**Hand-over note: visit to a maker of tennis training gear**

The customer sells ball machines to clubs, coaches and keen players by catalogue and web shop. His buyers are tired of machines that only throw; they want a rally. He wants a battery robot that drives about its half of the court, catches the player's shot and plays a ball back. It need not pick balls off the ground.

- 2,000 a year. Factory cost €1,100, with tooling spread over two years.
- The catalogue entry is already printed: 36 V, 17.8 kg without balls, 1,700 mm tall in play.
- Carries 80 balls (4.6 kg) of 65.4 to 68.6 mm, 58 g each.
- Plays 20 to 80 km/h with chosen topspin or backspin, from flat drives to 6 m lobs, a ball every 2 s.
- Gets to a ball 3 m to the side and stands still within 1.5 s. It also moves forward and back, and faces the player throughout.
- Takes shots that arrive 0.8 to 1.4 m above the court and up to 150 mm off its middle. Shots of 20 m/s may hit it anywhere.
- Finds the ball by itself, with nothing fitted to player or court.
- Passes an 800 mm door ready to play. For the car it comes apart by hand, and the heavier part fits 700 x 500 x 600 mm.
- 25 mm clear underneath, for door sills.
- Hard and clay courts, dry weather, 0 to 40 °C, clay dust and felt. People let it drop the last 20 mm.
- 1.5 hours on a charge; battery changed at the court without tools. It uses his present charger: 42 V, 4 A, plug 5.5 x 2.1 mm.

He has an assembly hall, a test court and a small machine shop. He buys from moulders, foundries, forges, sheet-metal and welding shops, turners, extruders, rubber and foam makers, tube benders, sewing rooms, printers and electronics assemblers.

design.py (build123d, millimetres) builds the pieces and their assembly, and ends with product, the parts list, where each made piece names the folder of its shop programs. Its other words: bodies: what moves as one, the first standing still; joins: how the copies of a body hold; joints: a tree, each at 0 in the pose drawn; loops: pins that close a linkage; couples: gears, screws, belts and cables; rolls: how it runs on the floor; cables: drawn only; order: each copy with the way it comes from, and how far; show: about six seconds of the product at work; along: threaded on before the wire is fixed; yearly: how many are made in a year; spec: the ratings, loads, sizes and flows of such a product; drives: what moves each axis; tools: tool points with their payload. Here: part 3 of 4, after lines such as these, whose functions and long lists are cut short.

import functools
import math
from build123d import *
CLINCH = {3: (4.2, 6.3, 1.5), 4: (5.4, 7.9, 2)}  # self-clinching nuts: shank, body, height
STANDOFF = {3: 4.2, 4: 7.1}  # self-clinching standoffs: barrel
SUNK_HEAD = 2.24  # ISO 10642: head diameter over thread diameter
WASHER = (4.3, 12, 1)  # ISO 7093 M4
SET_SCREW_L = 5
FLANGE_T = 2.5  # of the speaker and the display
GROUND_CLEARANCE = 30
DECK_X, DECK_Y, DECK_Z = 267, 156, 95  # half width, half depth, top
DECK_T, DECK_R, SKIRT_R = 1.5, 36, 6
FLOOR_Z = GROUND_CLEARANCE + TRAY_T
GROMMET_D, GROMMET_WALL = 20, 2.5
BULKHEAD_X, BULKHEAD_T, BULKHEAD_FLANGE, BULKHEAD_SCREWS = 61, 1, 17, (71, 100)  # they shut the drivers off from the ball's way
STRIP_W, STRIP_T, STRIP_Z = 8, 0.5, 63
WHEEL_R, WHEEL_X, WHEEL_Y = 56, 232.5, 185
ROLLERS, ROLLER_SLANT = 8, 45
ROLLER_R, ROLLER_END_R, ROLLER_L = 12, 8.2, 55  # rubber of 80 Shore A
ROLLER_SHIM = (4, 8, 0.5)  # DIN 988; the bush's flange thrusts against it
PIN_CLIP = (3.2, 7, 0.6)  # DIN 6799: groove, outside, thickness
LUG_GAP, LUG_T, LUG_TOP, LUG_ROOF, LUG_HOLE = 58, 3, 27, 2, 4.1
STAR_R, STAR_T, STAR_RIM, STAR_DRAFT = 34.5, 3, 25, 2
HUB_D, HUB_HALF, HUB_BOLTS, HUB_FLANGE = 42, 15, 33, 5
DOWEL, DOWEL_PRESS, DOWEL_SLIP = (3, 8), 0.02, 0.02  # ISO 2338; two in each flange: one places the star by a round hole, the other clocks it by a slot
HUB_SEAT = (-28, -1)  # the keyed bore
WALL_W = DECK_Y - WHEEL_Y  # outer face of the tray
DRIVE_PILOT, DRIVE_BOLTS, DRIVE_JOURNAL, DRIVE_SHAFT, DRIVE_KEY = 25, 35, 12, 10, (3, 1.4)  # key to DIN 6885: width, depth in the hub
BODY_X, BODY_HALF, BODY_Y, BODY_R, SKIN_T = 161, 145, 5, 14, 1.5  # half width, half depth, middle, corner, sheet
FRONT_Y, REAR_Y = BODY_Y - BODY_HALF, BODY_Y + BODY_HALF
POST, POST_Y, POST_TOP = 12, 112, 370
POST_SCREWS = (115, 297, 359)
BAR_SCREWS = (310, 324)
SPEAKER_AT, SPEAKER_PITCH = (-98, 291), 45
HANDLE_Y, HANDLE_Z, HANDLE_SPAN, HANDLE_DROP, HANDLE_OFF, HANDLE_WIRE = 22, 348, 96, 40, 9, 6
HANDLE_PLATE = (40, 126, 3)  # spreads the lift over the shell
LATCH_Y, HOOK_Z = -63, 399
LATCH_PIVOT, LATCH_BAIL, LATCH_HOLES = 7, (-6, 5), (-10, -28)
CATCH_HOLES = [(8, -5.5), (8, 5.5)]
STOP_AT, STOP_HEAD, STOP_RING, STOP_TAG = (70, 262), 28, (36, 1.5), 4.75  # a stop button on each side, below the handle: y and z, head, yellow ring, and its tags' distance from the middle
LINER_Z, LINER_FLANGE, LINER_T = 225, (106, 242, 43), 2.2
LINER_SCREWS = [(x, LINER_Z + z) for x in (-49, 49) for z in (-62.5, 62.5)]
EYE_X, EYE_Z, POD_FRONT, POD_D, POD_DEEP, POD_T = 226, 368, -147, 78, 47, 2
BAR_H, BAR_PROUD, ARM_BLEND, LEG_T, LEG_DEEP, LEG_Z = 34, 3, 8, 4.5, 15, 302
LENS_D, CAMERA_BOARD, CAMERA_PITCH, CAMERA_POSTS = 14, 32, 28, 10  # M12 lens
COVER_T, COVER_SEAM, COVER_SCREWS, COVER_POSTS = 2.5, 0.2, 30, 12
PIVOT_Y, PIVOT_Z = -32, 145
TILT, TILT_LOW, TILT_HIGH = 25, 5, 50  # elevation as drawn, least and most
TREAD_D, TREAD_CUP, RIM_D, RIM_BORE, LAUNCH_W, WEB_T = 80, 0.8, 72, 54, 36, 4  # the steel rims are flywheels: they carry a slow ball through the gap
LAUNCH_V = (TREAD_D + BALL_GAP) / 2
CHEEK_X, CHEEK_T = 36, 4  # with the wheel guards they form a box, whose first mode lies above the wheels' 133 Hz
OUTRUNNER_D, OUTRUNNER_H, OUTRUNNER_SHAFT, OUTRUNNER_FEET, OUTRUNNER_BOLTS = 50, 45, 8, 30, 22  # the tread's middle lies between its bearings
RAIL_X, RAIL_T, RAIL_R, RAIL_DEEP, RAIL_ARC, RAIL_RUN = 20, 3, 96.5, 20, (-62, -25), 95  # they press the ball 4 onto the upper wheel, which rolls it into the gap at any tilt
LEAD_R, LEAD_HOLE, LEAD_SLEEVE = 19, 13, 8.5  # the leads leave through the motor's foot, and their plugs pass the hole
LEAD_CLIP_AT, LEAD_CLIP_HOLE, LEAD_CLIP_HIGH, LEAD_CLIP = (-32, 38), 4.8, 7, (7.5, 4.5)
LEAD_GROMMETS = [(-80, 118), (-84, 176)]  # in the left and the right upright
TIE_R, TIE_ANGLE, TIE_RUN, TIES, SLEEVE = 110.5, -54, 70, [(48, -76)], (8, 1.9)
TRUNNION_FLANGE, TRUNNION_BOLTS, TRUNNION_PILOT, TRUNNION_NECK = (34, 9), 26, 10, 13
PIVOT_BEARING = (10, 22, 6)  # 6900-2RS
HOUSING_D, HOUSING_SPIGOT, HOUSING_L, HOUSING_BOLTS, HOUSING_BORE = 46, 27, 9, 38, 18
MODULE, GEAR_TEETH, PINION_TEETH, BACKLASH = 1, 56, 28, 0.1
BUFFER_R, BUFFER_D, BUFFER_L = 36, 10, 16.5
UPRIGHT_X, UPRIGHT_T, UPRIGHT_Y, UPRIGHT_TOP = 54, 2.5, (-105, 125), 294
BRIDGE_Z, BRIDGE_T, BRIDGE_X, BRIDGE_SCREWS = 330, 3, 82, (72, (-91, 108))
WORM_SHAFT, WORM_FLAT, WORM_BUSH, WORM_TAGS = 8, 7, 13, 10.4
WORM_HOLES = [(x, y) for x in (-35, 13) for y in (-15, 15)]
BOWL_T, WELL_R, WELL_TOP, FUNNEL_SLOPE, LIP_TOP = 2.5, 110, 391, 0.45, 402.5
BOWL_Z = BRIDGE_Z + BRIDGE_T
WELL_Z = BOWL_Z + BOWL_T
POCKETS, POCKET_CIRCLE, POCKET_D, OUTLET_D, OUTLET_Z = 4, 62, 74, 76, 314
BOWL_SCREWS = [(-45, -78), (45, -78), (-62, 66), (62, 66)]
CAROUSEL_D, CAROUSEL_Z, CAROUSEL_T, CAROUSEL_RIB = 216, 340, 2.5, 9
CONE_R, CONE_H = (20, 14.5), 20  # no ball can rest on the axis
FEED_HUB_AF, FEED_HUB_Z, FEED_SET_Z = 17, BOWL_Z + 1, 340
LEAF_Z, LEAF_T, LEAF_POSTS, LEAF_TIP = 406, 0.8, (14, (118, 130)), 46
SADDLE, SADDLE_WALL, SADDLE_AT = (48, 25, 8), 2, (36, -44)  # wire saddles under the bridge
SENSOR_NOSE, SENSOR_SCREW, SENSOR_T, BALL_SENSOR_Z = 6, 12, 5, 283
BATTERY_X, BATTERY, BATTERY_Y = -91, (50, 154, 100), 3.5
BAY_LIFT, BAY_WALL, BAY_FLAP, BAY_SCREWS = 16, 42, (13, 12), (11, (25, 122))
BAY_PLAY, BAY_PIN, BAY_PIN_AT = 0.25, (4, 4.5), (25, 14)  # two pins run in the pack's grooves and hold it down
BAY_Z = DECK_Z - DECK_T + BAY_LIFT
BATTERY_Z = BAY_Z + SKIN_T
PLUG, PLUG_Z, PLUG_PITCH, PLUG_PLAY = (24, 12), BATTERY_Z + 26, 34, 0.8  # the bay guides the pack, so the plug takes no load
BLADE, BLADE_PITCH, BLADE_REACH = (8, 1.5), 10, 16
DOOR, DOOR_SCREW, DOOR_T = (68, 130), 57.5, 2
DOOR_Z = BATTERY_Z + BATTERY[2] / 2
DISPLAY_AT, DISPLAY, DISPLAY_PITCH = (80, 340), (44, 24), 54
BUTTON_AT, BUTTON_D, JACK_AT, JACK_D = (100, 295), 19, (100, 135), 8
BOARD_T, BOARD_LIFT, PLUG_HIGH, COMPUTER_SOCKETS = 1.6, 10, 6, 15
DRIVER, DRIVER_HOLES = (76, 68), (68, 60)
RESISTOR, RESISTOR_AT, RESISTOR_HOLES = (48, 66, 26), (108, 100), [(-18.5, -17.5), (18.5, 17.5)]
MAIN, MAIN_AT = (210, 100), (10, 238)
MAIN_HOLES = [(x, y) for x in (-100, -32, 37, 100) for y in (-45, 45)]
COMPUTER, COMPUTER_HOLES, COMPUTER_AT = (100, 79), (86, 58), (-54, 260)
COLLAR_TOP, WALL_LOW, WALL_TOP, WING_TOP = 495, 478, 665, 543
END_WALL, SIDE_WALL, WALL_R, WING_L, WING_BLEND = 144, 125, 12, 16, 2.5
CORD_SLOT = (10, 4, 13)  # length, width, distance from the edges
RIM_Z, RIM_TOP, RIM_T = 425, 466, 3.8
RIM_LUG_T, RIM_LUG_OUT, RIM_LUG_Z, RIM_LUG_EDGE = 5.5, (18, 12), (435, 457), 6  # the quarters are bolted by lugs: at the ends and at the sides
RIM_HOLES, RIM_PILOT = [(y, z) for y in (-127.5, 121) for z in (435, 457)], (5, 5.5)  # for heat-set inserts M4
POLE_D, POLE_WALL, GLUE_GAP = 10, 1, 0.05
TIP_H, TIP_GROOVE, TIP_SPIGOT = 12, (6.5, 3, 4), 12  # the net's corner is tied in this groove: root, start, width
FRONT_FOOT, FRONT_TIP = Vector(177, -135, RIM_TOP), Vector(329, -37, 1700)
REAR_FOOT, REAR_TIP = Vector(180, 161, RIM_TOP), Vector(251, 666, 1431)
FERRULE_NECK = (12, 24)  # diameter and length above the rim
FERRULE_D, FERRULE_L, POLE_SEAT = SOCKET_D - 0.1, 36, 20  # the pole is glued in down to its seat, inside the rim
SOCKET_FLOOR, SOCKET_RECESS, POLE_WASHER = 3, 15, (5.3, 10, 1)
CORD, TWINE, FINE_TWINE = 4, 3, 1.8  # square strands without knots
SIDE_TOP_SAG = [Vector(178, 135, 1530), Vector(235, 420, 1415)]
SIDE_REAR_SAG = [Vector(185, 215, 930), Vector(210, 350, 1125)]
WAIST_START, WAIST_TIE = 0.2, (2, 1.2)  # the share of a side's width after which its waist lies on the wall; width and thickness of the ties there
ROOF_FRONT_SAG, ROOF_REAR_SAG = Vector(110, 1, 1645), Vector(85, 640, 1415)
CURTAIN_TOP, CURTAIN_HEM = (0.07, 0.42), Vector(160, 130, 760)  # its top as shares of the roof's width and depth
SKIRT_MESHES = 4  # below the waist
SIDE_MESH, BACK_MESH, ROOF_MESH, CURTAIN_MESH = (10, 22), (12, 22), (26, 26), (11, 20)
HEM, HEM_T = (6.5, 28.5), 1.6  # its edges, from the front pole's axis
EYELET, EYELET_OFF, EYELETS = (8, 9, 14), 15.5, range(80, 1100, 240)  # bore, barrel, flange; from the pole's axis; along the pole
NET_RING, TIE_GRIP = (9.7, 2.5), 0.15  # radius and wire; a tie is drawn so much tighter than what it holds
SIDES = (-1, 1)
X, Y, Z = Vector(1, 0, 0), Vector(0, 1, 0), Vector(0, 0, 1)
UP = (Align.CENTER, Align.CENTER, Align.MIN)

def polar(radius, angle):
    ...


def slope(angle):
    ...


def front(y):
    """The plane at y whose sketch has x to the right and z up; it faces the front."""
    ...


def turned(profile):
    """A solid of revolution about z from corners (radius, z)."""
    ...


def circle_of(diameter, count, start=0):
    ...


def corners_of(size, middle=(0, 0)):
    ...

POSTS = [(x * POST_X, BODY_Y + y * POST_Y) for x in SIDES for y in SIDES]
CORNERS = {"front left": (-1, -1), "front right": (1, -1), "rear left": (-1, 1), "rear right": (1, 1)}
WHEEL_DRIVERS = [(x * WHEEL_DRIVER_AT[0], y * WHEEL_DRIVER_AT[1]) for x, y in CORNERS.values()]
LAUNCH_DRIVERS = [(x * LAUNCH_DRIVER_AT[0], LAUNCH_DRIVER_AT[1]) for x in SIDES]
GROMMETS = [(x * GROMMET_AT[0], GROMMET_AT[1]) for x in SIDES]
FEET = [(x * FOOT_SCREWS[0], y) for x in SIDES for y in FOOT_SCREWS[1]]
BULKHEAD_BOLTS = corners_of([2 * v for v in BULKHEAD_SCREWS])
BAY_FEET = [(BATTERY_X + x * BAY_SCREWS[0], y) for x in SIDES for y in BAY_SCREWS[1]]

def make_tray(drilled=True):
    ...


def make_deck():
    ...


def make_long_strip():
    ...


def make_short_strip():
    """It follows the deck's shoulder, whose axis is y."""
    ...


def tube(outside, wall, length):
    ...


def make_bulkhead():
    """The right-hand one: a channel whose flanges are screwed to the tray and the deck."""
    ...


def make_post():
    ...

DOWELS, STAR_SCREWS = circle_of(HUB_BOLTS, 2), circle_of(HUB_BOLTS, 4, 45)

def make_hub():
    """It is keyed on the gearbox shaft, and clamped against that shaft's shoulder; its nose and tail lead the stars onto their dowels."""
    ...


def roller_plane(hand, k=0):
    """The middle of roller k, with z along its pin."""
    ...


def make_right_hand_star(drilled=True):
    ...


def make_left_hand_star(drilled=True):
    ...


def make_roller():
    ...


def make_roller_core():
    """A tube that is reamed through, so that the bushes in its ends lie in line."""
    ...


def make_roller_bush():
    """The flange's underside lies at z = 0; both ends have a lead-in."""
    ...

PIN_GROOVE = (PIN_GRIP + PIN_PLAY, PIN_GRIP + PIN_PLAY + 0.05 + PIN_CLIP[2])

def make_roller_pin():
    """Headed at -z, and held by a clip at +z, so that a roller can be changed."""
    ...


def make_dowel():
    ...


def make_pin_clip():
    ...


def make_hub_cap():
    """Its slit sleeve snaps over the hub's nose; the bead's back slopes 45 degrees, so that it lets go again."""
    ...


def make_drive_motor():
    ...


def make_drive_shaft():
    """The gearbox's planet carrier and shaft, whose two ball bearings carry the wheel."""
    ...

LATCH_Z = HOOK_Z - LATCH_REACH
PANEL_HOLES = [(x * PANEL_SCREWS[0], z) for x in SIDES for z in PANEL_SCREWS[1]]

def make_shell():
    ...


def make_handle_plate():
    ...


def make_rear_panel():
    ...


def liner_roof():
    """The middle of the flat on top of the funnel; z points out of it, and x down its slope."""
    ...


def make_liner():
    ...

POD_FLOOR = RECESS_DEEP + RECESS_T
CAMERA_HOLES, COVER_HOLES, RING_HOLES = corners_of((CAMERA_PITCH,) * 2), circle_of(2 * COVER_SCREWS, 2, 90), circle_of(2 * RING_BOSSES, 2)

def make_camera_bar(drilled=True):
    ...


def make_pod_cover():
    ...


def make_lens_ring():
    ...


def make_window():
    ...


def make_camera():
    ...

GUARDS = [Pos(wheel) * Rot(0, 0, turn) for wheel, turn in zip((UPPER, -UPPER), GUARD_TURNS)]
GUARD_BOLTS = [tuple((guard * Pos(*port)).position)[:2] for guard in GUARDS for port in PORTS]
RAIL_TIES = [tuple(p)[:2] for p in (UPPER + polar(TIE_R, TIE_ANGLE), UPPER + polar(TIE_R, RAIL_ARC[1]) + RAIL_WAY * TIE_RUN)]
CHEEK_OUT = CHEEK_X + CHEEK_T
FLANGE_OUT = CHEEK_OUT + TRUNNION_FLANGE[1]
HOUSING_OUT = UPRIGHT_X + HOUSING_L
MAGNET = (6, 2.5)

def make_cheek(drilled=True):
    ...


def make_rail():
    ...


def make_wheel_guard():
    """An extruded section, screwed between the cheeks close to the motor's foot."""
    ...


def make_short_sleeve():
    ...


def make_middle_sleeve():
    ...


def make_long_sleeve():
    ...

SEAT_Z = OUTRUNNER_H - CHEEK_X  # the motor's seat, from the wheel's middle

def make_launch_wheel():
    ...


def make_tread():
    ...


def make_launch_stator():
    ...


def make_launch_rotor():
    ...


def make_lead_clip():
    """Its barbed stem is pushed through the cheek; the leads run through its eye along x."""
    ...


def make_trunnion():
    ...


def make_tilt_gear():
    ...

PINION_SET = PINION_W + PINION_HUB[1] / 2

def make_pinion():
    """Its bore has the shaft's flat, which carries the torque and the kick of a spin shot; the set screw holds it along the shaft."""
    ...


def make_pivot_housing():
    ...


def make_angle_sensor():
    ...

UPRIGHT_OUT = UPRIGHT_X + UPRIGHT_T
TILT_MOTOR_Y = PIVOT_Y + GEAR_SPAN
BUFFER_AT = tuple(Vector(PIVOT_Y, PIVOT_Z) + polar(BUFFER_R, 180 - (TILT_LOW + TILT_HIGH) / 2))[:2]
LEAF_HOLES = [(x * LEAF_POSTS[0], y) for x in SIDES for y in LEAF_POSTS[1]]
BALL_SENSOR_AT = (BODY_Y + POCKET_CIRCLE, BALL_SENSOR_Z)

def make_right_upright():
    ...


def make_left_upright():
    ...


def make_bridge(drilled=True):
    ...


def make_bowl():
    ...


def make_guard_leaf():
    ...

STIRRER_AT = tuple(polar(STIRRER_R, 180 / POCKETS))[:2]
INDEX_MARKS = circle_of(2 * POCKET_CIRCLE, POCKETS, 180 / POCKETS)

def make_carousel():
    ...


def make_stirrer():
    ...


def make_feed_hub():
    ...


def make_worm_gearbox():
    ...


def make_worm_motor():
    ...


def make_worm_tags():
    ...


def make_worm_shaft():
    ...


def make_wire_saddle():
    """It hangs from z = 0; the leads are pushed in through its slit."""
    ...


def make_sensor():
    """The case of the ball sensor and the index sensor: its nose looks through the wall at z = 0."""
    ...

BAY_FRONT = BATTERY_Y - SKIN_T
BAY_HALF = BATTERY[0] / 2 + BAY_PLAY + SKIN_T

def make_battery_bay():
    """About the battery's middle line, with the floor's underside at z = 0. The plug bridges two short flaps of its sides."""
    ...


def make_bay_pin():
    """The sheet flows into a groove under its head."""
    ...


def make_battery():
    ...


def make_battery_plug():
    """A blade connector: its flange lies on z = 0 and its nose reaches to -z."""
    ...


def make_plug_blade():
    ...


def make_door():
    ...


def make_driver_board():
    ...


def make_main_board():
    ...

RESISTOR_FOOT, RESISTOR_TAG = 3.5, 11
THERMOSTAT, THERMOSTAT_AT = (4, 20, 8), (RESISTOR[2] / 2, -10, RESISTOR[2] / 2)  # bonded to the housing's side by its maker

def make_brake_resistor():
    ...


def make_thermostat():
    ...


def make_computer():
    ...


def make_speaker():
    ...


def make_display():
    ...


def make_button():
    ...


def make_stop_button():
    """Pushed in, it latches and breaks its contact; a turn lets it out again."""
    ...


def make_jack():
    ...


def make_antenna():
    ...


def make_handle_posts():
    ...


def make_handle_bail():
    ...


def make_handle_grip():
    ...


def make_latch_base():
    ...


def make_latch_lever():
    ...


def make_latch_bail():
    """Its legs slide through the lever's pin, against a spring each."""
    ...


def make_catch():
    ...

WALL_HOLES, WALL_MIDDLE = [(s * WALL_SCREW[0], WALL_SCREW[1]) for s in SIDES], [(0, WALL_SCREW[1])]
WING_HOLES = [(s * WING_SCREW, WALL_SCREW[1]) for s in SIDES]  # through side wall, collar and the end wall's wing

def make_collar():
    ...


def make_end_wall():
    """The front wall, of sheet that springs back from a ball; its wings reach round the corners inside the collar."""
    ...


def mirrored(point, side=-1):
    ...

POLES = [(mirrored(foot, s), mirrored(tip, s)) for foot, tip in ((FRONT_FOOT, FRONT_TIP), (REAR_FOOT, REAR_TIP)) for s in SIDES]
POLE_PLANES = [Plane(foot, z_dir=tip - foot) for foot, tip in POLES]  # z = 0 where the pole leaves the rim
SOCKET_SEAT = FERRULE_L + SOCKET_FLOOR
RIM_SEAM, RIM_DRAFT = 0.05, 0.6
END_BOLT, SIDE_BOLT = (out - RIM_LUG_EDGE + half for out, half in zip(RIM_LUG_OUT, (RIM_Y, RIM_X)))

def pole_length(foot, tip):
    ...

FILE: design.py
def make_rear_pole():
    return tube(POLE_D, POLE_WALL, pole_length(REAR_FOOT, REAR_TIP))


def make_pole_tip():
    r, spigot, (root, start, width) = POLE_D / 2, POLE_D / 2 - POLE_WALL - GLUE_GAP, TIP_GROOVE
    return turned([(0, -TIP_SPIGOT), (spigot - 0.5, -TIP_SPIGOT), (spigot, 0.5 - TIP_SPIGOT), (spigot, 0), (r, 0), (r, start), (root / 2, start), (root / 2, start + width), (r, start + width),
                   (r, TIP_H - 1.5), (r - 1.5, TIP_H), (0, TIP_H)])


# ---------------------------------------------------------------- net: knotted netting as it hangs, each cord a strand

def hanging(a, b, c, d):
    """A slack cord from a to d, drawn toward b and c: its point at a share of its length."""
    return lambda t: a * (1 - t) ** 3 + b * (3 * t * (1 - t) ** 2) + c * (3 * t * t * (1 - t)) + d * t**3


def taut(a, b):
    return lambda t: a + (b - a) * t


def panel(low, high, left, right):
    """The cloth between four edges: its point at shares of its width and height."""
    return lambda u, v: low(u) * (1 - v) + high(u) * v + left(v) * (1 - u) + right(v) * u - taut(taut(low(0), low(1))(u), taut(high(0), high(1))(u))(v)


def strand(points, thick):
    rings, across = [], Vector(1, 2, 3)
    for k, point in enumerate(points):
        way = (points[min(k + 1, len(points) - 1)] - points[max(k - 1, 0)]).normalized()
        across = (across - way * across.dot(way)).normalized()
        rings.append(Wire.make_polygon([point + corner * (thick / 2) for corner in (across, way.cross(across), -across, across.cross(way))]))
    return Solid.make_loft(rings)


def border(edge):
    return strand([edge(k / 12) for k in range(13)], CORD)


def netting(cloth, meshes, thick):
    (wide, high), strands = meshes, []
    for flip in (0, 1):
        for k in range(1 - high, wide):
            first, last = max(0, -k), min(high, wide - k)
            steps = max(2, min(6, last - first))
            rows = [first + (last - first) * i / steps for i in range(steps + 1)]
            strands.append(strand([cloth(abs(flip - (k + row) / wide), row / high) for row in rows], thick))
    return strands


BESIDE = FERRULE_NECK[0] / 2 + CORD / 2 + 0.2  # a border cord lies against its pole
FRONT_WAY, REAR_WAY = (FRONT_TIP - FRONT_FOOT).normalized(), (REAR_TIP - REAR_FOOT).normalized()
BEHIND, AHEAD = FRONT_WAY.cross(X).normalized(), X.cross(REAR_WAY).normalized() * BESIDE
HEM_PLANE, FOOT_KNOT = Plane(FRONT_FOOT, x_dir=BEHIND, z_dir=FRONT_WAY), 8
FRONT_KNOT, REAR_KNOT = (pole_length(*pole) - POLE_SEAT + TIP_GROOVE[1] + TIP_GROOVE[2] / 2 for pole in POLES[1::2])
FRONT_KNOTS = taut(FRONT_FOOT + FRONT_WAY * FOOT_KNOT, FRONT_FOOT + FRONT_WAY * FRONT_KNOT)
REAR_KNOTS = taut(REAR_FOOT + REAR_WAY * FOOT_KNOT, REAR_FOOT + REAR_WAY * REAR_KNOT)
# The waist cord is drawn tight round the top of the side walls and the rear wall, and tied through their slots, so that a caught ball rolls over it into the hopper
SIDE_FACE, REAR_FACE = BODY_X + SKIN_T, REAR_Y - SKIN_T
WAIST_CORNER = Vector(SIDE_FACE + CORD / 2, REAR_FACE + CORD / 2, WALL_TOP - CORD / 2)
SLOT_END = (CORD_SLOT[0] - CORD_SLOT[1]) / 2 * polar(1, 45).X  # a tie lies in the slot's upper end
SIDE_TIES, REAR_TIE = [BODY_Y + s * (SIDE_WALL - CORD_SLOT[2] - SLOT_END) for s in SIDES], END_WALL - CORD_SLOT[2] - SLOT_END
HEM_FOOT, HEM_TOP = (FRONT_KNOTS(t) + BEHIND * HEM[1] for t in (0, 1))
HEM_WAIST = taut(HEM_FOOT, HEM_TOP)((WAIST_CORNER.Z - HEM_FOOT.Z) / (HEM_TOP.Z - HEM_FOOT.Z))
FOOT_CORNER = REAR_KNOTS(0) + AHEAD
FRONT_EDGE, REAR_EDGE = taut(HEM_WAIST, HEM_TOP), hanging(WAIST_CORNER, *SIDE_REAR_SAG, REAR_KNOTS(1) + AHEAD)
TOP_EDGE = hanging(HEM_TOP, *SIDE_TOP_SAG, REAR_EDGE(1))
SKIRT_FRONT, SKIRT_REAR, FOOT_EDGE = taut(HEM_FOOT, HEM_WAIST), taut(FOOT_CORNER, WAIST_CORNER), taut(HEM_FOOT, FOOT_CORNER)


def side_waist(t):
    """From the front pole's hem in to the side wall, and along its top."""
    point = taut(HEM_WAIST, WAIST_CORNER)(t)
    return Vector(WAIST_CORNER.X + (HEM_WAIST.X - WAIST_CORNER.X) * max(0, 1 - t / WAIST_START), point.Y, point.Z)


def across_to(point, sag):
    """A slack cord from the mirror image of a point to the point."""
    return hanging(mirrored(point), mirrored(sag), sag, point)


def left_of(edge):
    return lambda t: mirrored(edge(t))


ROOF_FRONT, ROOF_REAR = across_to(TOP_EDGE(0), ROOF_FRONT_SAG), across_to(TOP_EDGE(1), ROOF_REAR_SAG)
ROOF = panel(ROOF_FRONT, ROOF_REAR, left_of(TOP_EDGE), TOP_EDGE)


def lashing(at, way, d):
    with BuildPart() as turn:
        with BuildSketch(Plane(at, z_dir=way)):
            Circle(BESIDE - 0.5)
            Circle(d / 2 - TIE_GRIP, mode=Mode.SUBTRACT)
        extrude(amount=TIP_GROOVE[2] / 2 - 0.2, both=True)
    return turn.part.solid()


def pole_hem():
    """The webbing along a front pole, and the rings by which its eyelets hang on that pole."""
    radius, wire = NET_RING
    with BuildPart() as webbing:
        with BuildSketch(Plane.XZ):
            with Locations((HEM[0], FOOT_KNOT)):
                Rectangle(HEM[1] - HEM[0], FRONT_KNOT - FOOT_KNOT, align=Align.MIN)
            with Locations([(EYELET_OFF, z) for z in EYELETS]):
                Circle(EYELET[1] / 2, mode=Mode.SUBTRACT)
        extrude(amount=HEM_T / 2, both=True)
    rings = [Pos(radius - wire / 2 - POLE_D / 2, 0, z) * Solid.make_torus(radius, wire / 2) for z in EYELETS]
    return [HEM_PLANE.location * solid for solid in [webbing.part.solid(), *rings]]


def make_eyelet():
    bore, barrel, flange, half = *(d / 2 for d in EYELET), HEM_T / 2
    return turned([(bore, -half - 0.8, 0.6), (flange, -half - 0.8, 0.6), (flange, -half), (barrel, -half), (barrel, half), (flange, half), (flange, half + 0.8, 0.6), (bore, half + 0.8, 0.6)])


def wall_tie(point, out):
    """A turn of twine through a wall's slot and over its top edge, which holds the waist cord; the point (x, y) lies on the wall's outer face."""
    (wide, thick), low = WAIST_TIE, WALL_TOP - CORD_SLOT[2] + SLOT_END + CORD_SLOT[1] / 2
    with BuildPart() as turn:
        with BuildSketch(Plane(Vector(*point, (low + WALL_TOP) / 2) - out * SKIN_T / 2, x_dir=out, z_dir=out.cross(Z))):
            RectangleRounded(SKIN_T + 2 * thick, WALL_TOP - low + 2 * thick, thick)
            Rectangle(SKIN_T - 2 * TIE_GRIP, WALL_TOP - low - 2 * TIE_GRIP, mode=Mode.SUBTRACT)
        extrude(amount=wide / 2, both=True)
    return turn.part.solid()


def side_panel():
    above, skirt = panel(side_waist, TOP_EDGE, FRONT_EDGE, REAR_EDGE), panel(FOOT_EDGE, side_waist, SKIRT_FRONT, SKIRT_REAR)
    waist = [taut(Vector(WAIST_CORNER.X, SIDE_TIES[0], WAIST_CORNER.Z), WAIST_CORNER), taut(HEM_WAIST, side_waist(WAIST_START))]
    cords = [border(edge) for edge in (FOOT_EDGE, TOP_EDGE, taut(HEM_FOOT, HEM_TOP), REAR_EDGE, SKIRT_REAR, *waist)]
    lashings = [lashing(FRONT_KNOTS(1), FRONT_WAY, TIP_GROOVE[0]), lashing(REAR_KNOTS(1), REAR_WAY, TIP_GROOVE[0]), lashing(REAR_KNOTS(0), REAR_WAY, FERRULE_NECK[0])]
    ties = [wall_tie((SIDE_FACE, y), X) for y in SIDE_TIES] + [wall_tie((REAR_TIE, REAR_FACE), Y)]
    return netting(above, SIDE_MESH, TWINE) + netting(skirt, (SIDE_MESH[0], SKIRT_MESHES), TWINE) + cords + pole_hem() + lashings + ties


def back_panel():
    foot, waist = (taut(mirrored(corner), corner) for corner in (FOOT_CORNER, WAIST_CORNER))
    above, skirt = panel(waist, ROOF_REAR, left_of(REAR_EDGE), REAR_EDGE), panel(foot, waist, left_of(SKIRT_REAR), SKIRT_REAR)
    return netting(above, BACK_MESH, TWINE) + netting(skirt, (BACK_MESH[0], SKIRT_MESHES), TWINE) + [border(edge) for edge in (foot, waist, ROOF_REAR)]


def roof_panel():
    return netting(ROOF, ROOF_MESH, FINE_TWINE) + [strand([ROOF_FRONT(k / 12) for k in range(13)], FINE_TWINE)]


def curtain():
    """It hangs loose from the roof and takes the pace off the ball."""
    margin, depth = CURTAIN_TOP
    top = lambda u: ROOF(margin + (1 - 2 * margin) * u, depth) - Vector(0, 0, CORD / 2)
    hem, side = taut(mirrored(CURTAIN_HEM), CURTAIN_HEM), taut(CURTAIN_HEM, top(1))
    return netting(panel(hem, top, left_of(side), side), CURTAIN_MESH, FINE_TWINE) + [border(top)]


def make_net():
    right = side_panel()
    return Compound(right + [cord.mirror(Plane.YZ) for cord in right] + back_panel() + roof_panel() + curtain())


# ---------------------------------------------------------------- standard parts

def screw(d, length, head, key):
    with BuildPart() as part:
        add(turned([(0, -length), (0.39 * d, -length), (d / 2, 0.12 * d - length), (d / 2, 0), *head]))
        with BuildSketch(Plane.XY.offset(head[-1][1])):
            RegularPolygon(key / 2, 6, major_radius=False)
        extrude(amount=-0.6 * head[-1][1], mode=Mode.SUBTRACT)
    return part.part


@functools.cache
def make_button_screw(d, length):  # ISO 7380
    return screw(d, length, [(0.95 * d, 0), (0.95 * d, 0.08 * d), (0.8 * d, 0.32 * d), (0.39 * d, 0.55 * d), (0, 0.55 * d)], {3: 2, 4: 2.5, 5: 3}[d])


def make_cap_screw(d, length):  # ISO 4762
    r, key = {2: (1.9, 1.5), 4: (3.5, 3), 5: (4.25, 4)}[d]
    return screw(d, length, [(r, 0), (r, 0.9 * d), (0.9 * r, d), (0, d)], key)


def make_sunk_screw(d, length):  # ISO 10642
    head = SUNK_HEAD * d / 2
    with BuildPart() as part:
        add(turned([(0, -length), (0.39 * d, -length), (d / 2, 0.12 * d - length), (d / 2, d / 2 - head), (head, 0), (0, 0)]))
        with BuildSketch():
            RegularPolygon({4: 2.5, 5: 3}[d] / 2, 6, major_radius=False)
        extrude(amount=-0.4 * d, mode=Mode.SUBTRACT)
    return part.part


def make_set_screw(d, length):  # ISO 4026
    with BuildPart() as part:
        add(turned([(0, -length), (0.39 * d, -length), (d / 2, 0.12 * d - length), (d / 2, 0), (0, 0)]))
        with BuildSketch():
            RegularPolygon(d / 4, 6, major_radius=False)
        extrude(amount=-0.4 * length, mode=Mode.SUBTRACT)
    return part.part


@functools.cache
def make_tapping_screw(d, length):
    return turned([(0, -length), (0.1 * d, -length), (d / 2, 0.8 * d - length), (d / 2, 0), (0.95 * d, 0), (0.95 * d, 0.45 * d), (0.62 * d, 0.83 * d), (0, 0.83 * d)])


def make_thumb_screw():  # M3 x 8, with collar
    return turned([(0, -8), (1.2, -8), (1.5, -7.7), (1.5, 0), (3, 0), (3, 5), (6, 5, 0.3), (6, 7.5, 0.3), (0, 7.5)])


def make_nut(d, flats, high, collar=0):
    with BuildPart() as part:
        with BuildSketch():
            RegularPolygon(flats / 2, 6, major_radius=False)
        extrude(amount=high)
        if collar:
            Cylinder(0.47 * flats, high + collar, align=UP)
        Hole(d / 2)
    return part.part


@functools.cache
def make_clinch_nut(d):
    shank, body, high = CLINCH[d]
    return turned([(d / 2, -0.9), (shank / 2, -0.9), (shank / 2, 0), (body / 2, 0), (body / 2, high), (d / 2, high)])


def make_insert(d, length):
    return turned([(d / 2, -length), (d / 2 + 0.5, -length), (d / 2 + 0.5, 0), (d / 2, 0)])


@functools.cache
def make_ring(bore, outside, high):
    return tube(outside, (outside - bore) / 2, high)


def make_inner_ring(bore, outside, width):
    return make_ring(bore, round(bore + 0.32 * (outside - bore), 1), width)


def make_outer_ring(bore, outside, width):
    return make_ring(round(bore + 0.32 * (outside - bore), 1) + 0.2, outside, width)


def make_magnet():
    return turned([(0, 0), (MAGNET[0] / 2, 0), (MAGNET[0] / 2, MAGNET[1]), (0, MAGNET[1])])


def make_buffer():
    return turned([(0, -6), (2, -6), (2, 0), (BUFFER_D / 2, 0), (BUFFER_D / 2, BUFFER_L, 1), (0, BUFFER_L)])


def make_grommet(hole, sheet, wall):
    r = hole / 2
    return turned([(r - wall, 0.8 * wall, 0.4), (r + wall, 0.8 * wall, 0.3 * wall), (r + wall, 0), (r, 0), (r, -sheet), (r + 0.32 * wall, -sheet), (r - 0.4 * wall, -sheet - 1.2 * wall), (r - wall, -sheet - 1.2 * wall, 0.4)])


# ---------------------------------------------------------------- where each copy stands

HOME, FLIP, MIDDLE = Location(), Rot(180, 0, 0), Pos(0, BODY_Y, 0)


def at(origin, z=Z, x=None):
    """The place at origin whose z points along z."""
    return Plane(origin, x_dir=x, z_dir=z).location


def on(frames, points, z=0, flip=False):
    """Places at the points (x, y) of each frame, at the height z."""
    return [frame * Pos(*point, z) * (FLIP if flip else HOME) for frame in frames for point in points]


def walls(y, z, out=0):
    """The places at y, z on the body's left and right side; z points out and x up."""
    return [at((s * (BODY_X + out), y, z), s * X, Z) for s in SIDES]


CENTRE = [(0, 0)]
BULKHEADS = [Rot(0, 0, 180), HOME]
WHEELS = [at((x * WHEEL_X, y * WHEEL_Y, WHEEL_R), y * Y, X) for x, y in CORNERS.values()]
HANDS = [x * y for x, y in CORNERS.values()]  # like hands on the diagonals, so that it drives in all directions
WHEEL_FACES = [wheel * face for wheel in WHEELS for face in (HOME, FLIP)]
ROLLER_PLACES = [wheel * roller_plane(hand, k).location for wheel, hand in zip(WHEELS, HANDS) for k in range(ROLLERS)]
ROLLER_ENDS = [roller * end for roller in ROLLER_PLACES for end in (HOME, FLIP)]
PIN_PLACES = ROLLER_ENDS[1::2]  # their heads lie on the outer star
STRIP_ANGLE = math.degrees(math.asin((STRIP_Z - DECK_Z + DECK_R) / DECK_R))

FACE, BACK = front(FRONT_Y).location, front(REAR_Y).location  # z points to the front on both
BAR = at((0, POD_FRONT, EYE_Z), Y, X)
PODS = [BAR * Pos(-EYE_X, 0, 0) * Rot(0, 0, 180), BAR * Pos(EYE_X, 0, 0)]
HANDLES, LATCHES, CATCHES = walls(HANDLE_Y, HANDLE_Z), walls(LATCH_Y, LATCH_Z), walls(LATCH_Y, HOOK_Z)
HANDLE_HOLES = [(0, s * HANDLE_SPAN / 2) for s in SIDES]
STOPS = walls(*STOP_AT)

HEAD = at((0, PIVOT_Y, PIVOT_Z), X, (0, *tuple(polar(1, -TILT))[:2]))
CHEEKS = [HEAD * FLIP, HEAD]  # z points out through the left and the right cheek
LAUNCHERS = [HEAD * Pos(0, LAUNCH_V, 0), HEAD * Pos(0, -LAUNCH_V, 0) * FLIP]
LEAD_WAY = (Vector(LEAD_CLIP_AT[0], -LEAD_CLIP_AT[1]) - Vector(-LEAD_R, -LAUNCH_V)).normalized()
LEAD_CLIPS = [cheek * at((LEAD_CLIP_AT[0], -LEAD_CLIP_AT[1], CHEEK_OUT), Z, LEAD_WAY) for cheek in CHEEKS]
PIVOTS = [at((0, PIVOT_Y, PIVOT_Z), s * X, s * Y) for s in SIDES]
PINION_WAY = (0, *tuple(polar(1, TILT * GEAR_TEETH / PINION_TEETH + 180 / PINION_TEETH))[:2])
PINION = at((CHEEK_OUT + 1, TILT_MOTOR_Y, PIVOT_Z), X, PINION_WAY)
TILT_MOTOR, FEED_MOTOR = at((UPRIGHT_OUT, TILT_MOTOR_Y, PIVOT_Z), -X, -Y), Pos(0, BODY_Y, BRIDGE_Z)
INDEX_SENSOR, BALL_SENSOR = at((POCKET_CIRCLE, BODY_Y, BRIDGE_Z), -Z, -Y), at((-UPRIGHT_OUT, *BALL_SENSOR_AT), -X, Y)
BUFFER = at((-UPRIGHT_X, *BUFFER_AT), X)
BRIDGE_BOLTS = [(x * BRIDGE_SCREWS[0], y) for x in SIDES for y in BRIDGE_SCREWS[1]]

DRIVER_PLACES = [Pos(x, y, z + BOARD_LIFT) * Rot(0, 0, 180 * (x < 0)) for places, z in ((WHEEL_DRIVERS, GROUND_CLEARANCE), (LAUNCH_DRIVERS, DECK_Z - DECK_T)) for x, y in places]
RESISTOR_PLACE = Pos(*RESISTOR_AT, DECK_Z)
MAIN_PLACE, COMPUTER_PLACE = at((UPRIGHT_X + BOARD_LIFT, *MAIN_AT), X, Y), at((-UPRIGHT_X - BOARD_LIFT, *COMPUTER_AT), -X, -Y)
PLUG_PLACE, PLUG_HOLES = at((BATTERY_X, BAY_FRONT, PLUG_Z), -Y, Z), [(0, s * PLUG_PITCH / 2) for s in SIDES]
DOOR_PLACE, DISPLAY_PLACE, BUTTON_PLACE, JACK_PLACE = (at((x, REAR_Y + SKIN_T, z), Y, X) for x, z in ((BATTERY_X, DOOR_Z), DISPLAY_AT, BUTTON_AT, JACK_AT))
DOOR_HOLES, DISPLAY_HOLES = [(0, s * DOOR_SCREW) for s in SIDES], [(s * DISPLAY_PITCH / 2, 0) for s in SIDES]
SPEAKER_PLACE, SPEAKER_HOLES = at((SPEAKER_AT[0], FRONT_Y + SKIN_T, SPEAKER_AT[1]), Y, X), corners_of((SPEAKER_PITCH,) * 2)

HALVES = [MIDDLE, MIDDLE * Rot(0, 0, 180)]
ENDS = [half * front(-BODY_HALF).location for half in HALVES]  # the hopper's front and rear face
WALL_SEATS = on(ENDS, WALL_HOLES) + on([half * Plane.YZ.offset(BODY_X).location for half in HALVES], WING_HOLES)
SOCKETS = [plane.location for plane in POLE_PLANES]
RIM_NAMES = [f"{corner.capitalize()} rim" for corner in CORNERS]
RIM_SEATS = [walls(BODY_Y + y, z)[side] * FLIP for holes in (RIM_HOLES[:2], RIM_HOLES[2:]) for side in (0, 1) for y, z in holes]  # z points into the hopper
LUG_BOLTS = [at((x, BODY_Y + y, z), axis) for s in SIDES for x, y, axis in ((0, s * END_BOLT, X), (s * SIDE_BOLT, 0, Y)) for z in RIM_LUG_Z]


def lug_faces(turn):
    """The drafted outer faces of the rim's lugs, on the side of the screws or, turned over, of the nuts."""
    return [bolt * turn * Pos(0, 0, RIM_LUG_T - (RIM_TOP - bolt.position.Z) * slope(RIM_DRAFT)) for bolt in LUG_BOLTS]


PLACES = {
    "Tray": [HOME],
    "Deck": [HOME],
    "Long strip": [at((0, s * DECK_Y, STRIP_Z), s * Y, X) for s in SIDES],
    "Short strip": [Rot(0, 0, turn) * Pos(DECK_X - DECK_R, 0, DECK_Z - DECK_R) * Rot(0, -STRIP_ANGLE, 0) for turn in (180, 0)],
    "Grommet": on([HOME], GROMMETS, DECK_Z),
    "Bulkhead": BULKHEADS,
    "Bulkhead nut": [nut for side in BULKHEADS for z, flip in ((FLOOR_Z + BULKHEAD_T, False), (DECK_Z - DECK_T - BULKHEAD_T, True)) for nut in on([side], BULKHEAD_BOLTS[2:], z, flip)],
    "Bulkhead screw": on([HOME], BULKHEAD_BOLTS, GROUND_CLEARANCE, True),
    "Deck screw": on([HOME], BULKHEAD_BOLTS, DECK_Z),
    "Post": on([HOME], POSTS, FLOOR_Z),
    "Post screw": on([HOME], POSTS, GROUND_CLEARANCE, True),
    "Drive motor": WHEELS,
    "Drive shaft": WHEELS,
    "Motor screw": on(WHEELS, circle_of(DRIVE_BOLTS, 4, 45), WALL_W),
    "Hub": WHEELS,
    "Star dowel": on(WHEEL_FACES, DOWELS, HUB_HALF + STAR_T - DOWEL[1]),
    "Right-hand star": [face for k, face in enumerate(WHEEL_FACES) if HANDS[k // 2] > 0],
    "Left-hand star": [face for k, face in enumerate(WHEEL_FACES) if HANDS[k // 2] < 0],
    "Star screw": on(WHEEL_FACES, STAR_SCREWS, HUB_HALF + STAR_T),
    "Roller": ROLLER_PLACES,
    "Roller core": ROLLER_PLACES,
    "Roller bush": on(ROLLER_ENDS, CENTRE, ROLLER_L / 2),
    "Roller shim": on(ROLLER_ENDS, CENTRE, LUG_GAP / 2 - ROLLER_SHIM[2]),
    "Roller pin": PIN_PLACES,
    "Pin clip": [place * Pos(0, 0, PIN_GROOVE[1] - PIN_CLIP[2]) * Rot(0, 0, 180) for place in PIN_PLACES],
    "Hub washer": on(WHEELS, CENTRE, HUB_SEAT[1]),

    "Hub screw": on(WHEELS, CENTRE, HUB_SEAT[1] + WASHER[2]),
    "Hub cap": WHEELS,
    "Shell": [HOME],
    "Shell screw": [place for y in SIDES for z in POST_SCREWS for place in walls(BODY_Y + y * POST_Y, z)],
    "Rear panel": [BACK * Pos(0, 0, -SKIN_T)],
    "Panel nut": on([BACK], PANEL_HOLES, SKIN_T),
    "Panel screw": on([BACK], PANEL_HOLES, -SKIN_T, True),
    "Liner": [HOME],
    "Antenna": [liner_roof()],  # behind plastic, it radiates through the slot
    "Liner nut": on([FACE], LINER_SCREWS, -SKIN_T, True),
    "Liner screw": on([FACE], LINER_SCREWS, LINER_T),
    "Speaker": [SPEAKER_PLACE],
    "Speaker screw": on([SPEAKER_PLACE], SPEAKER_HOLES, -SKIN_T, True),
    "Speaker nut": on([SPEAKER_PLACE], SPEAKER_HOLES, FLANGE_T),
    "Handle posts": HANDLES,
    "Handle bail": HANDLES,
    "Handle grip": HANDLES,
    "Handle plate": on(HANDLES, CENTRE, -SKIN_T, True),
    "Handle washer": on(HANDLES, HANDLE_HOLES, -SKIN_T - HANDLE_PLATE[2], True),
    "Handle screw": on(HANDLES, HANDLE_HOLES, -SKIN_T - HANDLE_PLATE[2] - WASHER[2], True),
    "Latch base": LATCHES,
    "Latch lever": LATCHES,
    "Latch bail": LATCHES,
    "Latch screw": on(LATCHES, [(x, 0) for x in LATCH_HOLES], -SKIN_T, True),
    "Camera bar": [BAR],
    "Bar screw": [place for z in BAR_SCREWS for place in walls(BODY_Y - POST_Y, z, LEG_T)],
    "Window": PODS,
    "Lens ring": PODS,
    "Ring screw": on(PODS, RING_HOLES, POD_FLOOR),
    "Camera": PODS,
    "Camera screw": on(PODS, CAMERA_HOLES, POD_FLOOR + CAMERA_POSTS + BOARD_T),
    "Pod cover": PODS,
    "Cover screw": on(PODS, COVER_HOLES, POD_FLOOR + COVER_POSTS + 2),
    "Cheek": [HEAD * Pos(0, 0, z) for z in (-CHEEK_OUT, CHEEK_X)],
    "Rail": [HEAD * Pos(0, 0, z) for z in (-RAIL_X - RAIL_T, RAIL_X)],
    "Wheel guard": [HEAD * guard for guard in GUARDS],
    "Guard screw": on([HEAD], GUARD_BOLTS, -CHEEK_OUT, True) + on([HEAD], GUARD_BOLTS, CHEEK_OUT),
    "Short sleeve": on([HEAD], RAIL_TIES, -CHEEK_X) + on([HEAD], RAIL_TIES, RAIL_X + RAIL_T),
    "Middle sleeve": on([HEAD], RAIL_TIES, -RAIL_X),
    "Long sleeve": on([HEAD], TIES, -CHEEK_X),
    "Tie screw": on([HEAD], RAIL_TIES + TIES, -CHEEK_OUT, True),
    "Tie nut": on([HEAD], RAIL_TIES + TIES, CHEEK_OUT),
    "Lead clip": LEAD_CLIPS,
    "Launch stator": LAUNCHERS,
    "Launch rotor": LAUNCHERS,
    "Stator screw": on(LAUNCHERS, circle_of(OUTRUNNER_FEET, 4, 45), -CHEEK_OUT, True),
    "Launch wheel": LAUNCHERS,
    "Tread": LAUNCHERS,
    "Rotor screw": on(LAUNCHERS, circle_of(OUTRUNNER_BOLTS, 4), SEAT_Z + WEB_T),
    "Trunnion": CHEEKS[:1],
    "Tilt gear": CHEEKS[1:],
    "Trunnion screw": on(CHEEKS, circle_of(TRUNNION_BOLTS, 4, 45), FLANGE_OUT),
    "Magnet": on(CHEEKS[:1], CENTRE, HOUSING_OUT - MAGNET[1]),
    "Pivot bearing inner ring": on(PIVOTS, CENTRE, UPRIGHT_X),
    "Pivot bearing outer ring": on(PIVOTS, CENTRE, UPRIGHT_X),
    "Pivot housing": PIVOTS,
    "Housing nut": on(PIVOTS, circle_of(HOUSING_BOLTS, 3, 90), UPRIGHT_X, True),
    "Housing screw": on(PIVOTS[1:], circle_of(HOUSING_BOLTS, 3, 90), HOUSING_OUT),
    "Angle sensor": PIVOTS[:1],
    "Angle sensor screw": on(PIVOTS[:1], circle_of(HOUSING_BOLTS, 3, 90), HOUSING_OUT + 3),
    "Buffer": [BUFFER],
    "Buffer nut": on([BUFFER], CENTRE, -UPRIGHT_T, True),
    "Worm gearbox": [TILT_MOTOR, FEED_MOTOR],
    "Worm motor": [TILT_MOTOR, FEED_MOTOR],
    "Worm tags": [TILT_MOTOR, FEED_MOTOR],
    "Worm shaft": [at(TILT_MOTOR.position, -X, PINION_WAY), FEED_MOTOR],
    "Gearbox screw": on([TILT_MOTOR], WORM_HOLES, UPRIGHT_T) + on([FEED_MOTOR], WORM_HOLES, BRIDGE_T),
    "Pinion": [PINION],
    "Pinion set screw": [PINION * at((WORM_FLAT - WORM_SHAFT / 2 + SET_SCREW_L, 0, PINION_SET), X)],
    "Left upright": [HOME],
    "Right upright": [HOME],
    "Lead grommet": [at((s * UPRIGHT_OUT, *place), s * X) for s, place in zip(SIDES, LEAD_GROMMETS)],
    "Foot nut": on([HOME], FEET, FLOOR_Z + UPRIGHT_T),
    "Foot screw": on([HOME], FEET, GROUND_CLEARANCE, True),
    "Bridge": [FEED_MOTOR],
    "Bridge nut": on([HOME], BRIDGE_BOLTS, BRIDGE_Z - UPRIGHT_T, True),
    "Bridge screw": on([HOME], BRIDGE_BOLTS, BOWL_Z),
    "Index sensor": [INDEX_SENSOR],
    "Index sensor screw": on([INDEX_SENSOR], [(SENSOR_SCREW, 0)], SENSOR_T),
    "Ball sensor": [BALL_SENSOR],
    "Ball sensor screw": on([BALL_SENSOR], [(SENSOR_SCREW, 0)], SENSOR_T),
    "Ball sensor nut": on([BALL_SENSOR], [(SENSOR_SCREW, 0)], -UPRIGHT_T, True),
    "Wire saddle": on([HOME], [(s * SADDLE_AT[0], SADDLE_AT[1]) for s in SIDES], BRIDGE_Z),
    "Bowl": [MIDDLE],
    "Bowl nut": on([MIDDLE], BOWL_SCREWS, BRIDGE_Z, True),
    "Bowl screw": on([MIDDLE], BOWL_SCREWS, WELL_Z),
    "Thrust washer": on([MIDDLE], CENTRE, BOWL_Z),
    "Feed hub": on([MIDDLE], CENTRE, FEED_HUB_Z),
    "Feed set screw": [MIDDLE * at((WORM_FLAT - WORM_SHAFT / 2 + SET_SCREW_L, 0, FEED_SET_Z), X)],
    "Carousel": on([MIDDLE], CENTRE, CAROUSEL_Z),
    "Index magnet": on([MIDDLE], INDEX_MARKS, CAROUSEL_Z),
    "Stirrer": on([MIDDLE], [STIRRER_AT], WELL_TOP),
    "Carousel screw": on([MIDDLE], CENTRE, WELL_TOP + CONE_H),
    "Guard leaf": on([MIDDLE], CENTRE, LEAF_Z),
    "Leaf screw": on([MIDDLE], LEAF_HOLES, LEAF_Z + LEAF_T),
    "Driver board": DRIVER_PLACES,
    "Driver standoff": on(DRIVER_PLACES, corners_of(DRIVER_HOLES), -BOARD_LIFT),
    "Driver screw": on(DRIVER_PLACES, corners_of(DRIVER_HOLES), BOARD_T),
    "Brake resistor": [RESISTOR_PLACE],
    "Resistor thermostat": [RESISTOR_PLACE * Pos(*THERMOSTAT_AT)],
    "Resistor nut": on([RESISTOR_PLACE], RESISTOR_HOLES, -DECK_T, True),
    "Resistor screw": on([RESISTOR_PLACE], RESISTOR_HOLES, RESISTOR_FOOT),
    "Main board": [MAIN_PLACE],
    "Main board standoff": on([MAIN_PLACE], MAIN_HOLES, -BOARD_LIFT),
    "Main board screw": on([MAIN_PLACE], MAIN_HOLES, BOARD_T),
    "Computer": [COMPUTER_PLACE],
    "Computer standoff": on([COMPUTER_PLACE], corners_of(COMPUTER_HOLES), -BOARD_LIFT),
    "Computer screw": on([COMPUTER_PLACE], corners_of(COMPUTER_HOLES), BOARD_T),
    "Battery bay": [Pos(BATTERY_X, 0, BAY_Z)],
    "Bay pin": [at((BATTERY_X + s * BAY_HALF, BAY_PIN_AT[0], BAY_Z + BAY_PIN_AT[1]), -s * X) for s in SIDES],
    "Bay standoff": on([HOME], BAY_FEET, BAY_Z - BAY_LIFT),
    "Bay screw": on([HOME], BAY_FEET, BATTERY_Z),
    "Battery plug": [PLUG_PLACE],
    "Plug blade": on([PLUG_PLACE], [(0, s * BLADE_PITCH / 2) for s in SIDES], 0),
    "Plug nut": on([PLUG_PLACE], PLUG_HOLES, -SKIN_T, True),
    "Plug screw": on([PLUG_PLACE], PLUG_HOLES, 3),
    "Battery": [Pos(BATTERY_X, BATTERY_Y, BATTERY_Z)],
    "Door": [DOOR_PLACE],
    "Door nut": on([DOOR_PLACE], DOOR_HOLES, -SKIN_T, True),
    "Thumb screw": on([DOOR_PLACE], DOOR_HOLES, DOOR_T),
    "Display": [DISPLAY_PLACE],
    "Display nut": on([DISPLAY_PLACE], DISPLAY_HOLES, -SKIN_T, True),
    "Display screw": on([DISPLAY_PLACE], DISPLAY_HOLES, FLANGE_T),
    "Power button": [BUTTON_PLACE],
    "Stop button": STOPS,
    "Stop ring": STOPS,
    "Button nut": on([BUTTON_PLACE, *STOPS], CENTRE, -SKIN_T, True),
    "Charging jack": [JACK_PLACE],
    "Jack nut": on([JACK_PLACE], CENTRE, -SKIN_T, True),
    "Collar": [MIDDLE],
    "Catch": CATCHES,
    "Catch nut": on(CATCHES, CATCH_HOLES, -SKIN_T, True),
    "Catch screw": on(CATCHES, CATCH_HOLES, 1),
    "End wall": HALVES,
    "Side wall": HALVES,
    "Wall nut": on(WALL_SEATS, CENTRE, -2 * SKIN_T, True),
    "Wall screw": on(WALL_SEATS, CENTRE, SKIN_T),
    "Middle wall nut": on(ENDS, WALL_MIDDLE, -2 * SKIN_T, True),
    "Middle wall screw": on(ENDS, WALL_MIDDLE),
    **dict.fromkeys(RIM_NAMES, [HOME]),
    "Rim insert": RIM_SEATS,
    "Rim screw": on(RIM_SEATS, CENTRE, SKIN_T),
    "Lug screw": lug_faces(HOME),
    "Lug nut": lug_faces(FLIP),
    "Ferrule": SOCKETS,
    "Pole washer": on(SOCKETS, CENTRE, -SOCKET_SEAT, True),
    "Pole screw": on(SOCKETS, CENTRE, -SOCKET_SEAT - POLE_WASHER[2], True),
    "Front pole": on(SOCKETS[:2], CENTRE, -POLE_SEAT),
    "Rear pole": on(SOCKETS[2:], CENTRE, -POLE_SEAT),
    "Pole tip": [socket * Pos(0, 0, pole_length(*pole) - POLE_SEAT) for socket, pole in zip(SOCKETS, POLES)],
    "Net": [HOME],
    "Net eyelet": [at(mirrored(HEM_PLANE.from_local_coords((EYELET_OFF, 0, z)), s), mirrored(HEM_PLANE.y_dir, s)) for s in SIDES for z in EYELETS],
}


def copies(name, piece):
    return [place * piece for place in PLACES[name]]


if __name__ == "__main__":
    assembly = Compound(children=[
        *copies("Tray", make_tray()),  # Tray
        *copies("Deck", make_deck()),  # Deck
        *copies("Long strip", make_long_strip()),  # Long strip
        *copies("Short strip", make_short_strip()),  # Short strip
        *copies("Grommet", make_grommet(GROMMET_D, DECK_T, GROMMET_WALL)),  # Grommet
        *copies("Bulkhead", make_bulkhead()),  # Bulkhead
        *copies("Bulkhead nut", make_clinch_nut(4)),  # Bulkhead nut
        *copies("Bulkhead screw", make_sunk_screw(4, 10)),  # Bulkhead screw
        *copies("Deck screw", make_button_screw(4, 8)),  # Deck screw
        *copies("Post", make_post()),  # Post
        *copies("Post screw", make_sunk_screw(5, 16)),  # Post screw
        *copies("Drive motor", make_drive_motor()),  # Drive motor
        *copies("Drive shaft", make_drive_shaft()),  # Drive shaft
        *copies("Motor screw", make_button_screw(4, 10)),  # Motor screw
        *copies("Hub", make_hub()),  # Hub
        *copies("Star dowel", make_dowel()),  # Star dowel
        *copies("Right-hand star", make_right_hand_star()),  # Right-hand star
        *copies("Left-hand star", make_left_hand_star()),  # Left-hand star
        *copies("Star screw", make_button_screw(3, 8)),  # Star screw
        *copies("Roller", make_roller()),  # Roller
        *copies("Roller core", make_roller_core()),  # Roller core
        *copies("Roller bush", make_roller_bush()),  # Roller bush
        *copies("Roller shim", make_ring(*ROLLER_SHIM)),  # Roller shim
        *copies("Roller pin", make_roller_pin()),  # Roller pin
        *copies("Pin clip", make_pin_clip()),  # Pin clip
        *copies("Hub washer", make_ring(*WASHER)),  # Hub washer
        *copies("Hub screw", make_button_screw(4, 10)),  # Hub screw
        *copies("Hub cap", make_hub_cap()),  # Hub cap
        *copies("Shell", make_shell()),  # Shell
        *copies("Shell screw", make_button_screw(4, 8)),  # Shell screw
        *copies("Rear panel", make_rear_panel()),  # Rear panel
        *copies("Panel nut", make_clinch_nut(4)),  # Panel nut
        *copies("Panel screw", make_button_screw(4, 8)),  # Panel screw
        *copies("Liner", make_liner()),  # Liner
        *copies("Liner nut", make_clinch_nut(3)),  # Liner nut
        *copies("Liner screw", make_button_screw(3, 8)),  # Liner screw
        *copies("Speaker", make_speaker()),  # Speaker
        *copies("Speaker screw", make_button_screw(3, 8)),  # Speaker screw
        *copies("Speaker nut", make_nut(3, 5.5, 2.4)),  # Speaker nut
        *copies("Handle posts", make_handle_posts()),  # Handle posts
        *copies("Handle bail", make_handle_bail()),  # Handle bail
        *copies("Handle grip", make_handle_grip()),  # Handle grip
        *copies("Handle plate", make_handle_plate()),  # Handle plate
        *copies("Handle washer", make_ring(*WASHER)),  # Handle washer
        *copies("Handle screw", make_button_screw(4, 10)),  # Handle screw
        *copies("Latch base", make_latch_base()),  # Latch base
        *copies("Latch lever", make_latch_lever()),  # Latch lever
        *copies("Latch bail", make_latch_bail()),  # Latch bail
        *copies("Latch screw", make_button_screw(3, 5)),  # Latch screw
        *copies("Camera bar", make_camera_bar()),  # Camera bar
        *copies("Bar screw", make_button_screw(4, 12)),  # Bar screw
        *copies("Window", make_window()),  # Window
        *copies("Lens ring", make_lens_ring()),  # Lens ring
        *copies("Ring screw", make_tapping_screw(2.2, 9.5)),  # Ring screw
        *copies("Camera", make_camera()),  # Camera
        *copies("Camera screw", make_cap_screw(2, 6)),  # Camera screw
        *copies("Antenna", make_antenna()),  # Antenna
        *copies("Pod cover", make_pod_cover()),  # Pod cover
        *copies("Cover screw", make_button_screw(3, 8)),  # Cover screw
        *copies("Cheek", make_cheek()),  # Cheek
        *copies("Rail", make_rail()),  # Rail
        *copies("Wheel guard", make_wheel_guard()),  # Wheel guard
        *copies("Guard screw", make_button_screw(4, 12)),  # Guard screw
        *copies("Short sleeve", make_short_sleeve()),  # Short sleeve
        *copies("Middle sleeve", make_middle_sleeve()),  # Middle sleeve
        *copies("Long sleeve", make_long_sleeve()),  # Long sleeve
        *copies("Tie screw", make_cap_screw(4, 90)),  # Tie screw
        *copies("Tie nut", make_nut(4, 7, 3.2, 1.8)),  # Tie nut
        *copies("Lead clip", make_lead_clip()),  # Lead clip
        *copies("Launch stator", make_launch_stator()),  # Launch stator
        *copies("Launch rotor", make_launch_rotor()),  # Launch rotor
        *copies("Stator screw", make_button_screw(4, 10)),  # Stator screw
        *copies("Launch wheel", make_launch_wheel()),  # Launch wheel
        *copies("Tread", make_tread()),  # Tread
        *copies("Rotor screw", make_button_screw(3, 10)),  # Rotor screw
        *copies("Trunnion", make_trunnion()),  # Trunnion
        *copies("Tilt gear", make_tilt_gear()),  # Tilt gear
        *copies("Trunnion screw", make_button_screw(3, 12)),  # Trunnion screw
        *copies("Magnet", make_magnet()),  # Magnet
        *copies("Pivot bearing inner ring", make_inner_ring(*PIVOT_BEARING)),  # Pivot bearing inner ring
        *copies("Pivot bearing outer ring", make_outer_ring(*PIVOT_BEARING)),  # Pivot bearing outer ring
        *copies("Pivot housing", make_pivot_housing()),  # Pivot housing
        *copies("Housing nut", make_clinch_nut(3)),  # Housing nut
        *copies("Housing screw", make_button_screw(3, 12)),  # Housing screw
        *copies("Angle sensor", make_angle_sensor()),  # Angle sensor
        *copies("Angle sensor screw", make_button_screw(3, 16)),  # Angle sensor screw
        *copies("Buffer", make_buffer()),  # Buffer
        *copies("Buffer nut", make_clinch_nut(4)),  # Buffer nut
        *copies("Worm gearbox", make_worm_gearbox()),  # Worm gearbox
        *copies("Worm motor", make_worm_motor()),  # Worm motor
        *copies("Worm tags", make_worm_tags()),  # Worm tags
        *copies("Worm shaft", make_worm_shaft()),  # Worm shaft
        *copies("Gearbox screw", make_button_screw(4, 8)),  # Gearbox screw
        *copies("Pinion", make_pinion()),  # Pinion
        *copies("Pinion set screw", make_set_screw(3, SET_SCREW_L)),  # Pinion set screw
        *copies("Left upright", make_left_upright()),  # Left upright
        *copies("Right upright", make_right_upright()),  # Right upright
        *copies("Lead grommet", make_grommet(GROMMET_D, UPRIGHT_T, GROMMET_WALL)),  # Lead grommet
        *copies("Foot nut", make_clinch_nut(4)),  # Foot nut
        *copies("Foot screw", make_sunk_screw(4, 10)),  # Foot screw
        *copies("Bridge", make_bridge()),  # Bridge
        *copies("Bridge nut", make_clinch_nut(4)),  # Bridge nut
        *copies("Bridge screw", make_button_screw(4, 10)),  # Bridge screw
        *copies("Index sensor", make_sensor()),  # Index sensor
        *copies("Index sensor screw", make_button_screw(3, 8)),  # Index sensor screw
        *copies("Ball sensor", make_sensor()),  # Ball sensor
        *copies("Ball sensor screw", make_button_screw(3, 10)),  # Ball sensor screw
        *copies("Ball sensor nut", make_clinch_nut(3)),  # Ball sensor nut
        *copies("Wire saddle", make_wire_saddle()),  # Wire saddle
        *copies("Bowl", make_bowl()),  # Bowl
        *copies("Bowl nut", make_clinch_nut(4)),  # Bowl nut
        *copies("Bowl screw", make_button_screw(4, 10)),  # Bowl screw
        *copies("Thrust washer", make_ring(8.2, 18, FEED_HUB_Z - BOWL_Z)),  # Thrust washer
        *copies("Feed hub", make_feed_hub()),  # Feed hub
        *copies("Feed set screw", make_set_screw(4, SET_SCREW_L)),  # Feed set screw
        *copies("Carousel", make_carousel()),  # Carousel
        *copies("Index magnet", make_magnet()),  # Index magnet
        *copies("Stirrer", make_stirrer()),  # Stirrer
        *copies("Carousel screw", make_button_screw(5, 10)),  # Carousel screw
        *copies("Guard leaf", make_guard_leaf()),  # Guard leaf
        *copies("Leaf screw", make_tapping_screw(2.9, 9.5)),  # Leaf screw
        *copies("Driver board", make_driver_board()),  # Driver board
        *copies("Driver standoff", make_ring(3, STANDOFF[3], BOARD_LIFT)),  # Driver standoff
        *copies("Driver screw", make_button_screw(3, 6)),  # Driver screw
        *copies("Brake resistor", make_brake_resistor()),  # Brake resistor
        *copies("Resistor thermostat", make_thermostat()),  # Resistor thermostat
        *copies("Resistor nut", make_clinch_nut(4)),  # Resistor nut
        *copies("Resistor screw", make_button_screw(4, 8)),  # Resistor screw
        *copies("Main board", make_main_board()),  # Main board
        *copies("Main board standoff", make_ring(3, STANDOFF[3], BOARD_LIFT)),  # Main board standoff
        *copies("Main board screw", make_button_screw(3, 6)),  # Main board screw
        *copies("Computer", make_computer()),  # Computer
        *copies("Computer standoff", make_ring(3, STANDOFF[3], BOARD_LIFT)),  # Computer standoff
        *copies("Computer screw", make_button_screw(3, 6)),  # Computer screw
        *copies("Battery bay", make_battery_bay()),  # Battery bay
        *copies("Bay pin", make_bay_pin()),  # Bay pin
        *copies("Bay standoff", make_ring(4, STANDOFF[4], BAY_LIFT)),  # Bay standoff
        *copies("Bay screw", make_button_screw(4, 8)),  # Bay screw
        *copies("Battery plug", make_battery_plug()),  # Battery plug
        *copies("Plug blade", make_plug_blade()),  # Plug blade
        *copies("Plug nut", make_clinch_nut(3)),  # Plug nut
        *copies("Plug screw", make_button_screw(3, 8)),  # Plug screw
        *copies("Battery", make_battery()),  # Battery
        *copies("Door", make_door()),  # Door
        *copies("Door nut", make_clinch_nut(3)),  # Door nut
        *copies("Thumb screw", make_thumb_screw()),  # Thumb screw
        *copies("Display", make_display()),  # Display
        *copies("Display nut", make_clinch_nut(3)),  # Display nut
        *copies("Display screw", make_button_screw(3, 8)),  # Display screw
        *copies("Power button", make_button()),  # Power button
        *copies("Stop button", make_stop_button()),  # Stop button
        *copies("Stop ring", make_ring(BUTTON_D + 0.2, *STOP_RING)),  # Stop ring
        *copies("Button nut", make_nut(BUTTON_D, 22, 3)),  # Button nut
        *copies("Charging jack", make_jack()),  # Charging jack
        *copies("Jack nut", make_nut(JACK_D, 13, 4)),  # Jack nut
        *copies("Collar", make_collar()),  # Collar
        *copies("Catch", make_catch()),  # Catch
        *copies("Catch nut", make_clinch_nut(3)),  # Catch nut
        *copies("Catch screw", make_button_screw(3, 6)),  # Catch screw
        *copies("End wall", make_end_wall()),  # End wall
